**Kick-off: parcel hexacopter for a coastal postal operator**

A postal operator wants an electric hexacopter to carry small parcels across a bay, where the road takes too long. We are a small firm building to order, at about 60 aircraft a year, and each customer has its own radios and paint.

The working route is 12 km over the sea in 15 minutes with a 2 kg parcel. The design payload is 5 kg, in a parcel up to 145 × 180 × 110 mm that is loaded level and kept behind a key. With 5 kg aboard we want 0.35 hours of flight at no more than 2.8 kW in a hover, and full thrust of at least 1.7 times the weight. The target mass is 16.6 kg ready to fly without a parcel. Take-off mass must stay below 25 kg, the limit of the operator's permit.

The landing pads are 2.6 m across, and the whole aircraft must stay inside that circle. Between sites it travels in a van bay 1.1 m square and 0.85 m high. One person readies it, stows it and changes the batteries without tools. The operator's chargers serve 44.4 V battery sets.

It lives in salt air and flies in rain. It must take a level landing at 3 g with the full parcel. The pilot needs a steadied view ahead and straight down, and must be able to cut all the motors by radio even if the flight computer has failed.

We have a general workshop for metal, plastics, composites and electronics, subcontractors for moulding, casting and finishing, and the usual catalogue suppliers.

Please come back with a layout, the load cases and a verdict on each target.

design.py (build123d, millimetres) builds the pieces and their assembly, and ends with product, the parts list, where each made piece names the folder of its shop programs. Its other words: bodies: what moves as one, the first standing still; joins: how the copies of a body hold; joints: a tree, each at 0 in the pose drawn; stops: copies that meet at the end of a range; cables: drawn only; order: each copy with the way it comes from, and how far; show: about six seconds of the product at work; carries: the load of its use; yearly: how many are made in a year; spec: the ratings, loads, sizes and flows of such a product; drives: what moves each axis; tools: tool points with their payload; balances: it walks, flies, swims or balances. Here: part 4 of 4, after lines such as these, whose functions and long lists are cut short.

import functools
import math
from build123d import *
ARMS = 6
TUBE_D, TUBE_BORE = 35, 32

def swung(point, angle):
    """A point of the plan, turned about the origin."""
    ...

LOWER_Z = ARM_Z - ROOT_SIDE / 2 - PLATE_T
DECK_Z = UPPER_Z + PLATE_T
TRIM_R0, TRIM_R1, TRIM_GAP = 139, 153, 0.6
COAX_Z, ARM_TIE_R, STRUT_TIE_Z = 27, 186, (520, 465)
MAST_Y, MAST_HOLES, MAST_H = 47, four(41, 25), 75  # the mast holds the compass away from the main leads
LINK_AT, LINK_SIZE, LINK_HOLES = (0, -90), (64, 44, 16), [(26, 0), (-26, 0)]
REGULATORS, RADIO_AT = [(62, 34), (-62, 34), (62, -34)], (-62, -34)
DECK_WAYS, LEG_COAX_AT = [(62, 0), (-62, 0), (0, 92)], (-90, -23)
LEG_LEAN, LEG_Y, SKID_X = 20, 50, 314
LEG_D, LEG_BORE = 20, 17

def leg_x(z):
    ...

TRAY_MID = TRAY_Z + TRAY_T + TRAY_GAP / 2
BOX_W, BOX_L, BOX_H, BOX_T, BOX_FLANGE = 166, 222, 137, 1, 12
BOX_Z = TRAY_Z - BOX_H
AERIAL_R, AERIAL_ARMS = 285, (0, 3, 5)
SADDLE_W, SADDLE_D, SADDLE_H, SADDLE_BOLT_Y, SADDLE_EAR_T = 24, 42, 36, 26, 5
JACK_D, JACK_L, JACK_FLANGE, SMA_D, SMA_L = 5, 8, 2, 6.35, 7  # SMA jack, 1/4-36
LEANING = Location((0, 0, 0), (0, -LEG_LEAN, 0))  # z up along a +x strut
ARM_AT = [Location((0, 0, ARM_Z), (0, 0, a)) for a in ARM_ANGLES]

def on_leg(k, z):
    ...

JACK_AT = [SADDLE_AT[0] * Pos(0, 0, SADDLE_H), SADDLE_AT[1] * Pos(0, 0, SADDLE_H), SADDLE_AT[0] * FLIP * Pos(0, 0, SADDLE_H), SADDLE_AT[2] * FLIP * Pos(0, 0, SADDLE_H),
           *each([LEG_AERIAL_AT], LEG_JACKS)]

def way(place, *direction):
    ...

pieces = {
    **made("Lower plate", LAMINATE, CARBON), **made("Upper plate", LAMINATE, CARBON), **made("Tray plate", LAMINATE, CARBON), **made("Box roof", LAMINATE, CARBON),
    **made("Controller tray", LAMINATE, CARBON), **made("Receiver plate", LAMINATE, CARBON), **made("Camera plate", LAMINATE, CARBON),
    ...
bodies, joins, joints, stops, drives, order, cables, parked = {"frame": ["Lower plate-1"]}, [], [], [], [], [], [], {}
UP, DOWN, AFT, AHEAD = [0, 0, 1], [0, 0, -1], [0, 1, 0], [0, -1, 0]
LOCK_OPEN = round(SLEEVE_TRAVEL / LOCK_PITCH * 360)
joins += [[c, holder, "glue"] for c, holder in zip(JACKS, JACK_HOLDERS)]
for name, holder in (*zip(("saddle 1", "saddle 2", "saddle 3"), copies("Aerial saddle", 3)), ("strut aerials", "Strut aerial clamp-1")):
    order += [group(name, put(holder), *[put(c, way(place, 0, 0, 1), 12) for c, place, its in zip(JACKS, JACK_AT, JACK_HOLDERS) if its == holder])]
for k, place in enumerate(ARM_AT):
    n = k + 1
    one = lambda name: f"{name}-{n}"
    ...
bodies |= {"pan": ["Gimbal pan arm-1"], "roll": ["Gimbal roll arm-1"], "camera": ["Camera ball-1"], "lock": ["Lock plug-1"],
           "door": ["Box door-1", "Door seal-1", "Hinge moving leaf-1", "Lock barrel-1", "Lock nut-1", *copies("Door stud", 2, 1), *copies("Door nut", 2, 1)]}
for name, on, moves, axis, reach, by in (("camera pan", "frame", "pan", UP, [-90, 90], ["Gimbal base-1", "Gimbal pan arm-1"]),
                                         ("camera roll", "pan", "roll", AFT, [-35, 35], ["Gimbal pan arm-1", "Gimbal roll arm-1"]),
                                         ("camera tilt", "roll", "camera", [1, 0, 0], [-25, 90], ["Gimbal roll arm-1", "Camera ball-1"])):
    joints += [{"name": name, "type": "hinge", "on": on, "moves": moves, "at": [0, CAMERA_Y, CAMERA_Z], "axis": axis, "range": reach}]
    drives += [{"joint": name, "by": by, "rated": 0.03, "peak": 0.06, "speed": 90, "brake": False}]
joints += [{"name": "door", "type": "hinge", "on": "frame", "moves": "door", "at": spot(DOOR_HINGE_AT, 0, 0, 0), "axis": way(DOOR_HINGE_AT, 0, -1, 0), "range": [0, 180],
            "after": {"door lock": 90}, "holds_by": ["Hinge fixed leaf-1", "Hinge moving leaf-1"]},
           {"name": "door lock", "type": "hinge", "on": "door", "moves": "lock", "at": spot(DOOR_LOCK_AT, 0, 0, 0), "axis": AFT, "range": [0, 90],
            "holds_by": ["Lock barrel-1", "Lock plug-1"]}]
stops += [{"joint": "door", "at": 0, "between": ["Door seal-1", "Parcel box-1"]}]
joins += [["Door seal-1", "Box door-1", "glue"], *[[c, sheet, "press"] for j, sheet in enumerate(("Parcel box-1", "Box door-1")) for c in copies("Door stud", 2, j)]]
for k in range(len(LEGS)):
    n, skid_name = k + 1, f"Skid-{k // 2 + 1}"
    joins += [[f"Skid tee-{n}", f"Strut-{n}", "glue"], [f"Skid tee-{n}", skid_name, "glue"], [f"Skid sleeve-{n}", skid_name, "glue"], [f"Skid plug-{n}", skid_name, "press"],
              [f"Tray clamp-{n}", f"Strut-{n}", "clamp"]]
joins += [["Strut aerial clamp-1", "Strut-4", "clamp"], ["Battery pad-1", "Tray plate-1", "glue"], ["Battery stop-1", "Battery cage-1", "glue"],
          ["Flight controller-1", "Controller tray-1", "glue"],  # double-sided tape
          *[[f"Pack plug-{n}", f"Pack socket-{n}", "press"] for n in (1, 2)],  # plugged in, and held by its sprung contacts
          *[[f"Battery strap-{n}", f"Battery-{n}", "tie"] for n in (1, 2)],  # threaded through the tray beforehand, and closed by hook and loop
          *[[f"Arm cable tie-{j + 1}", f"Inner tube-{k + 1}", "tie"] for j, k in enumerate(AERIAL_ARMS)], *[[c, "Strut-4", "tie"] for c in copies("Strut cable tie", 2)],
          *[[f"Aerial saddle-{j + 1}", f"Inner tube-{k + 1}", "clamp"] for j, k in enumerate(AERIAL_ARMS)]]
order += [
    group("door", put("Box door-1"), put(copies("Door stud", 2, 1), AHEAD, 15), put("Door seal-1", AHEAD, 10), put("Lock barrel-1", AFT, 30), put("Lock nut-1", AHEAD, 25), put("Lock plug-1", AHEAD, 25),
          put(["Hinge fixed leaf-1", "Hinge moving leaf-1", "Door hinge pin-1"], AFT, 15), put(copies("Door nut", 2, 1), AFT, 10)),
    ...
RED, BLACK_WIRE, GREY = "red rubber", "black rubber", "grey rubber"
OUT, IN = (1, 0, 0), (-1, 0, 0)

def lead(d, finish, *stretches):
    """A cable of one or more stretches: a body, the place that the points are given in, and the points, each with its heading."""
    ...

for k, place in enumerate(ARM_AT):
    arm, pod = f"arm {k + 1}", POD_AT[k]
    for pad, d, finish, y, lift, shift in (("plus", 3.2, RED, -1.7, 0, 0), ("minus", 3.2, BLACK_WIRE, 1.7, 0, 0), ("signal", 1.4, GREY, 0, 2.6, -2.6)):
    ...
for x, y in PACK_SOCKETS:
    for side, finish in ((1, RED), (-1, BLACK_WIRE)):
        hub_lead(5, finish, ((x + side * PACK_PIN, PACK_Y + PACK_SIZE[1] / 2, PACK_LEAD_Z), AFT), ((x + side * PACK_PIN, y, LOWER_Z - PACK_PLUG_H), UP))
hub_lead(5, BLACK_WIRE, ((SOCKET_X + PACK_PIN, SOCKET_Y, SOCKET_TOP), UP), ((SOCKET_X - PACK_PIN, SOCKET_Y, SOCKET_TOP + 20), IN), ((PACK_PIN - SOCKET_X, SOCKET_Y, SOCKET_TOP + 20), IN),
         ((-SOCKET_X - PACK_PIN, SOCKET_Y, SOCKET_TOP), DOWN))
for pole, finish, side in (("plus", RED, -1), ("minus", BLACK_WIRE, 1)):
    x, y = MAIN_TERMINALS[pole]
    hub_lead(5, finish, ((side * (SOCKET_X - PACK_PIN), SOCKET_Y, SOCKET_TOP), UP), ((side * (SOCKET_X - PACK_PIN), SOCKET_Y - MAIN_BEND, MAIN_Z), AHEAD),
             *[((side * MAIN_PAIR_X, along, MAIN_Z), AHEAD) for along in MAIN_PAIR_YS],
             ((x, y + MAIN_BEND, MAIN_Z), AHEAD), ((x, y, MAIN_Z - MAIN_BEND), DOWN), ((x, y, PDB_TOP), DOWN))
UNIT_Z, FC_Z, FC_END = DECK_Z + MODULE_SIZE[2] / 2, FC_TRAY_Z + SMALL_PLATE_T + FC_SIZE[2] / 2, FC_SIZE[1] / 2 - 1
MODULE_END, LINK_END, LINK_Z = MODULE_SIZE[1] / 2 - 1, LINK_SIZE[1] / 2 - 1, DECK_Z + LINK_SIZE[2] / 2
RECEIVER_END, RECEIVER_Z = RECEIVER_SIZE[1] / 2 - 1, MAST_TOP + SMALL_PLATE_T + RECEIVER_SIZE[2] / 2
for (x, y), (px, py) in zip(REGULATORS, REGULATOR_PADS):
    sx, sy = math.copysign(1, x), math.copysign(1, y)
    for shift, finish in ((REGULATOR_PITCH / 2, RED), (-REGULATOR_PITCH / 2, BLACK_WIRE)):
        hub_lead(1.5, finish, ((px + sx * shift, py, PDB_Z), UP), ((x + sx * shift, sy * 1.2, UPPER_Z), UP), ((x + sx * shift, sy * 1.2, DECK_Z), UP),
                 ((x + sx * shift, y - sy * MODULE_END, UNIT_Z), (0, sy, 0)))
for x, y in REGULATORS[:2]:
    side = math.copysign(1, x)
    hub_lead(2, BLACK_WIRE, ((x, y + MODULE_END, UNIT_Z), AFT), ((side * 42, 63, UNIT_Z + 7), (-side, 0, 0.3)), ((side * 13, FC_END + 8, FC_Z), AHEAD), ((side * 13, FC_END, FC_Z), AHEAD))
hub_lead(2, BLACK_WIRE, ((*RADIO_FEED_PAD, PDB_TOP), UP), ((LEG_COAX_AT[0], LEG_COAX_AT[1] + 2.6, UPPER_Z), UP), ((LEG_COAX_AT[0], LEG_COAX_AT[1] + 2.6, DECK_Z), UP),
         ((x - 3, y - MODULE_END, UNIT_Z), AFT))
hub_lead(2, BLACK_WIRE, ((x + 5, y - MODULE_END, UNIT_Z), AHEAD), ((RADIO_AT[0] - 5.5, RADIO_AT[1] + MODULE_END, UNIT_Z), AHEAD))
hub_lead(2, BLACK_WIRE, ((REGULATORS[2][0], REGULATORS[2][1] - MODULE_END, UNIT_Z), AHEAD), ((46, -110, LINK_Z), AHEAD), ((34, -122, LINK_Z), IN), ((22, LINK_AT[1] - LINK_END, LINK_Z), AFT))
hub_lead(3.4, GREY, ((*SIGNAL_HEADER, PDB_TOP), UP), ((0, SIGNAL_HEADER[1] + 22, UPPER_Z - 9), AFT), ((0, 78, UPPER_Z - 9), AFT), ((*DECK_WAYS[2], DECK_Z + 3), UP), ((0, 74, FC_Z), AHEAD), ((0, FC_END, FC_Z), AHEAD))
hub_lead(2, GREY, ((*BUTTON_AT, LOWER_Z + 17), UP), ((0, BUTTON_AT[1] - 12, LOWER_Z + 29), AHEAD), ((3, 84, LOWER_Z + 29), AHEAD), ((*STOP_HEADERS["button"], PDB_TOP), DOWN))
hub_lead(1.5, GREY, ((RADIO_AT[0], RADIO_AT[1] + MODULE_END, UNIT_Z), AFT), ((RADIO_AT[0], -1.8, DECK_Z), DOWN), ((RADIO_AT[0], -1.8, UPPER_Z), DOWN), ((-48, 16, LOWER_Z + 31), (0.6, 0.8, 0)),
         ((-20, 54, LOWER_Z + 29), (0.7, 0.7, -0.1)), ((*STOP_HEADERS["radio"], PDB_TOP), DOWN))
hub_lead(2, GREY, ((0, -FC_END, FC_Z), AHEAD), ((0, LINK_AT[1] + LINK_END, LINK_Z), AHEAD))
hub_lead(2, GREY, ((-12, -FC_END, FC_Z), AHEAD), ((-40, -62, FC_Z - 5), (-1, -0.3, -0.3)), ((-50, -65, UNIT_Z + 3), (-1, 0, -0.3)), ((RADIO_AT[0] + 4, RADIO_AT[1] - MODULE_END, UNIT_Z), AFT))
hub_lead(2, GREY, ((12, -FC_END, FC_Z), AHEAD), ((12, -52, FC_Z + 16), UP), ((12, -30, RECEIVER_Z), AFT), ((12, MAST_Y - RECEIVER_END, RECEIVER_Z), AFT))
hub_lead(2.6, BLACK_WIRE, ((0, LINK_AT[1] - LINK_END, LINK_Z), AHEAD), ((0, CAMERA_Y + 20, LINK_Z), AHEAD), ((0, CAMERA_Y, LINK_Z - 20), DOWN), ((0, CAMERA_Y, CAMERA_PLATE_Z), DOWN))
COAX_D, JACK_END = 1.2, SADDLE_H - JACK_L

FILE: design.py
for k, below, start in ((0, False, [((18, MAST_Y - RECEIVER_END, RECEIVER_Z), AHEAD), ((40, 2, RECEIVER_Z - 10), (1, 0, -0.5))]),
                        (3, False, [((-18, MAST_Y - RECEIVER_END, RECEIVER_Z), AHEAD), ((-40, -2, RECEIVER_Z - 10), (-1, 0, -0.5))]),
                        (0, True, [((24, LINK_AT[1] + LINK_END, LINK_Z), AFT), ((42, -52, LINK_Z + 8), (1, 1, 0)), ((88, -8, LINK_Z + 4), (1, 0.4, -0.2))]),
                        (5, True, [((18, LINK_AT[1] + LINK_END, LINK_Z), AFT), ((30, -59, LINK_Z - 3), OUT), ((42, -76, LINK_Z - 2), (0.5, -0.9, 0))])):
    y, clear = (-1.5 if below else 1.5), TUBE_D / 2 + 1
    along = [((TRIM_R0 - 4, y, COAX_Z), OUT), ((TRIM_R1 + 2, y, COAX_Z), OUT), ((ARM_TIE_R, y, clear), OUT)]
    if below:
        along += [((190 + 11 * j, *swung((-clear, 0), 30 * j - 90)), (11, *swung((0, -clear * math.pi / 6), 30 * j - 90))) for j in range(1, 6)] + [((260, 0, -clear - 1), OUT)]
    side = -1 if below else 1
    along += [((AERIAL_R - SADDLE_W / 2 - 2, 0, side * (JACK_END - 4.5)), OUT), ((AERIAL_R - 4.5, 0, side * (JACK_END - 4.5)), OUT), ((AERIAL_R, 0, side * JACK_END), (0, 0, side))]
    lead(COAX_D, BLACK_WIRE, ("frame", Location(), start), ("frame", ARM_AT[k], along))
for shift, place in zip((-1, 1), JACK_AT[4:]):
    x, y = LEG_COAX_AT
    down_strut = [((shift - leg_x(z), dy - LEG_Y, z), way(on_leg(3, 0) * LEANING, *DOWN)) for z, dy in (*[(z, LEG_D / 2 + 1) for z in STRUT_TIE_Z], (TRAY_MID, 17))]
    lead(COAX_D, BLACK_WIRE, ("frame", Location(), [((RADIO_AT[0] - 4 + shift, RADIO_AT[1] - MODULE_END, UNIT_Z), AHEAD), ((-76 + shift, -64 + shift, UNIT_Z + 2), IN), ((x + shift, -42, UNIT_Z + 6), AFT),
                                                    ((x + shift, y, DECK_Z), DOWN), ((x + shift, y, LOWER_Z - 4), DOWN), *down_strut]),
         ("frame", place, [((0, 0, -26), UP), ((0, 0, -JACK_L), UP)]))

SPIN = {f"rotor {k + 1}": -1 if k % 2 else 1 for k in range(ARMS)}

product = {
    "name": "Postal delivery hexacopter",
    "yearly": 60,
    "pieces": pieces, "bodies": bodies, "joins": joins, "joints": joints, "stops": stops, "drives": drives, "order": order, "cables": cables,
    "balances": True,  # it flies
    "tools": [{"on": "Parcel box-1", "at": [0, 0, BOX_Z + BOX_H / 2], "payload_kg": 5}],
    "carries": [{"on": ["Parcel box-1"], "newtons": 50}],
    "spec": {"grams": 16600, "volts": 44.4, "watts": 2800, "run_hours": 0.35,
             "loads": [{"on": "Propeller yoke-1", "newtons": 75, "way": UP}]},  # one rotor's full thrust
    "show": [
        {"move": {"door lock": 90}, "seconds": 0.2}, {"move": {"door": 110}, "seconds": 0.5}, {"move": {"door": 0}, "seconds": 0.5}, {"move": {"door lock": 0}, "seconds": 0.2},
        {"light": True, "move": {name: 360 * hand for name, hand in SPIN.items()}, "seconds": 0.7},
        {"move": {**{name: 1080 * hand for name, hand in SPIN.items()}, "camera pan": 60, "camera tilt": 45, "camera roll": 15}, "seconds": 1, "steady": True},
        {"move": {**{name: 1800 * hand for name, hand in SPIN.items()}, "camera pan": -45, "camera tilt": 80, "camera roll": -15}, "seconds": 1, "steady": True},
        {"move": {**{f"rotor {n}": 2160 * SPIN[f"rotor {n}"] + across for n, (across, _) in parked.items()}, "camera pan": 0, "camera tilt": 0, "camera roll": 0}, "seconds": 0.7},
        {"light": False, "move": {joint: value for n, (_, along) in parked.items() for joint, value in ((f"blade {n}a", along), (f"blade {n}b", -along), (f"lock {n}", LOCK_OPEN))}, "seconds": 0.7},
        {"move": {f"fold {n}": 90 for n in parked}, "seconds": 1},
    ],
}
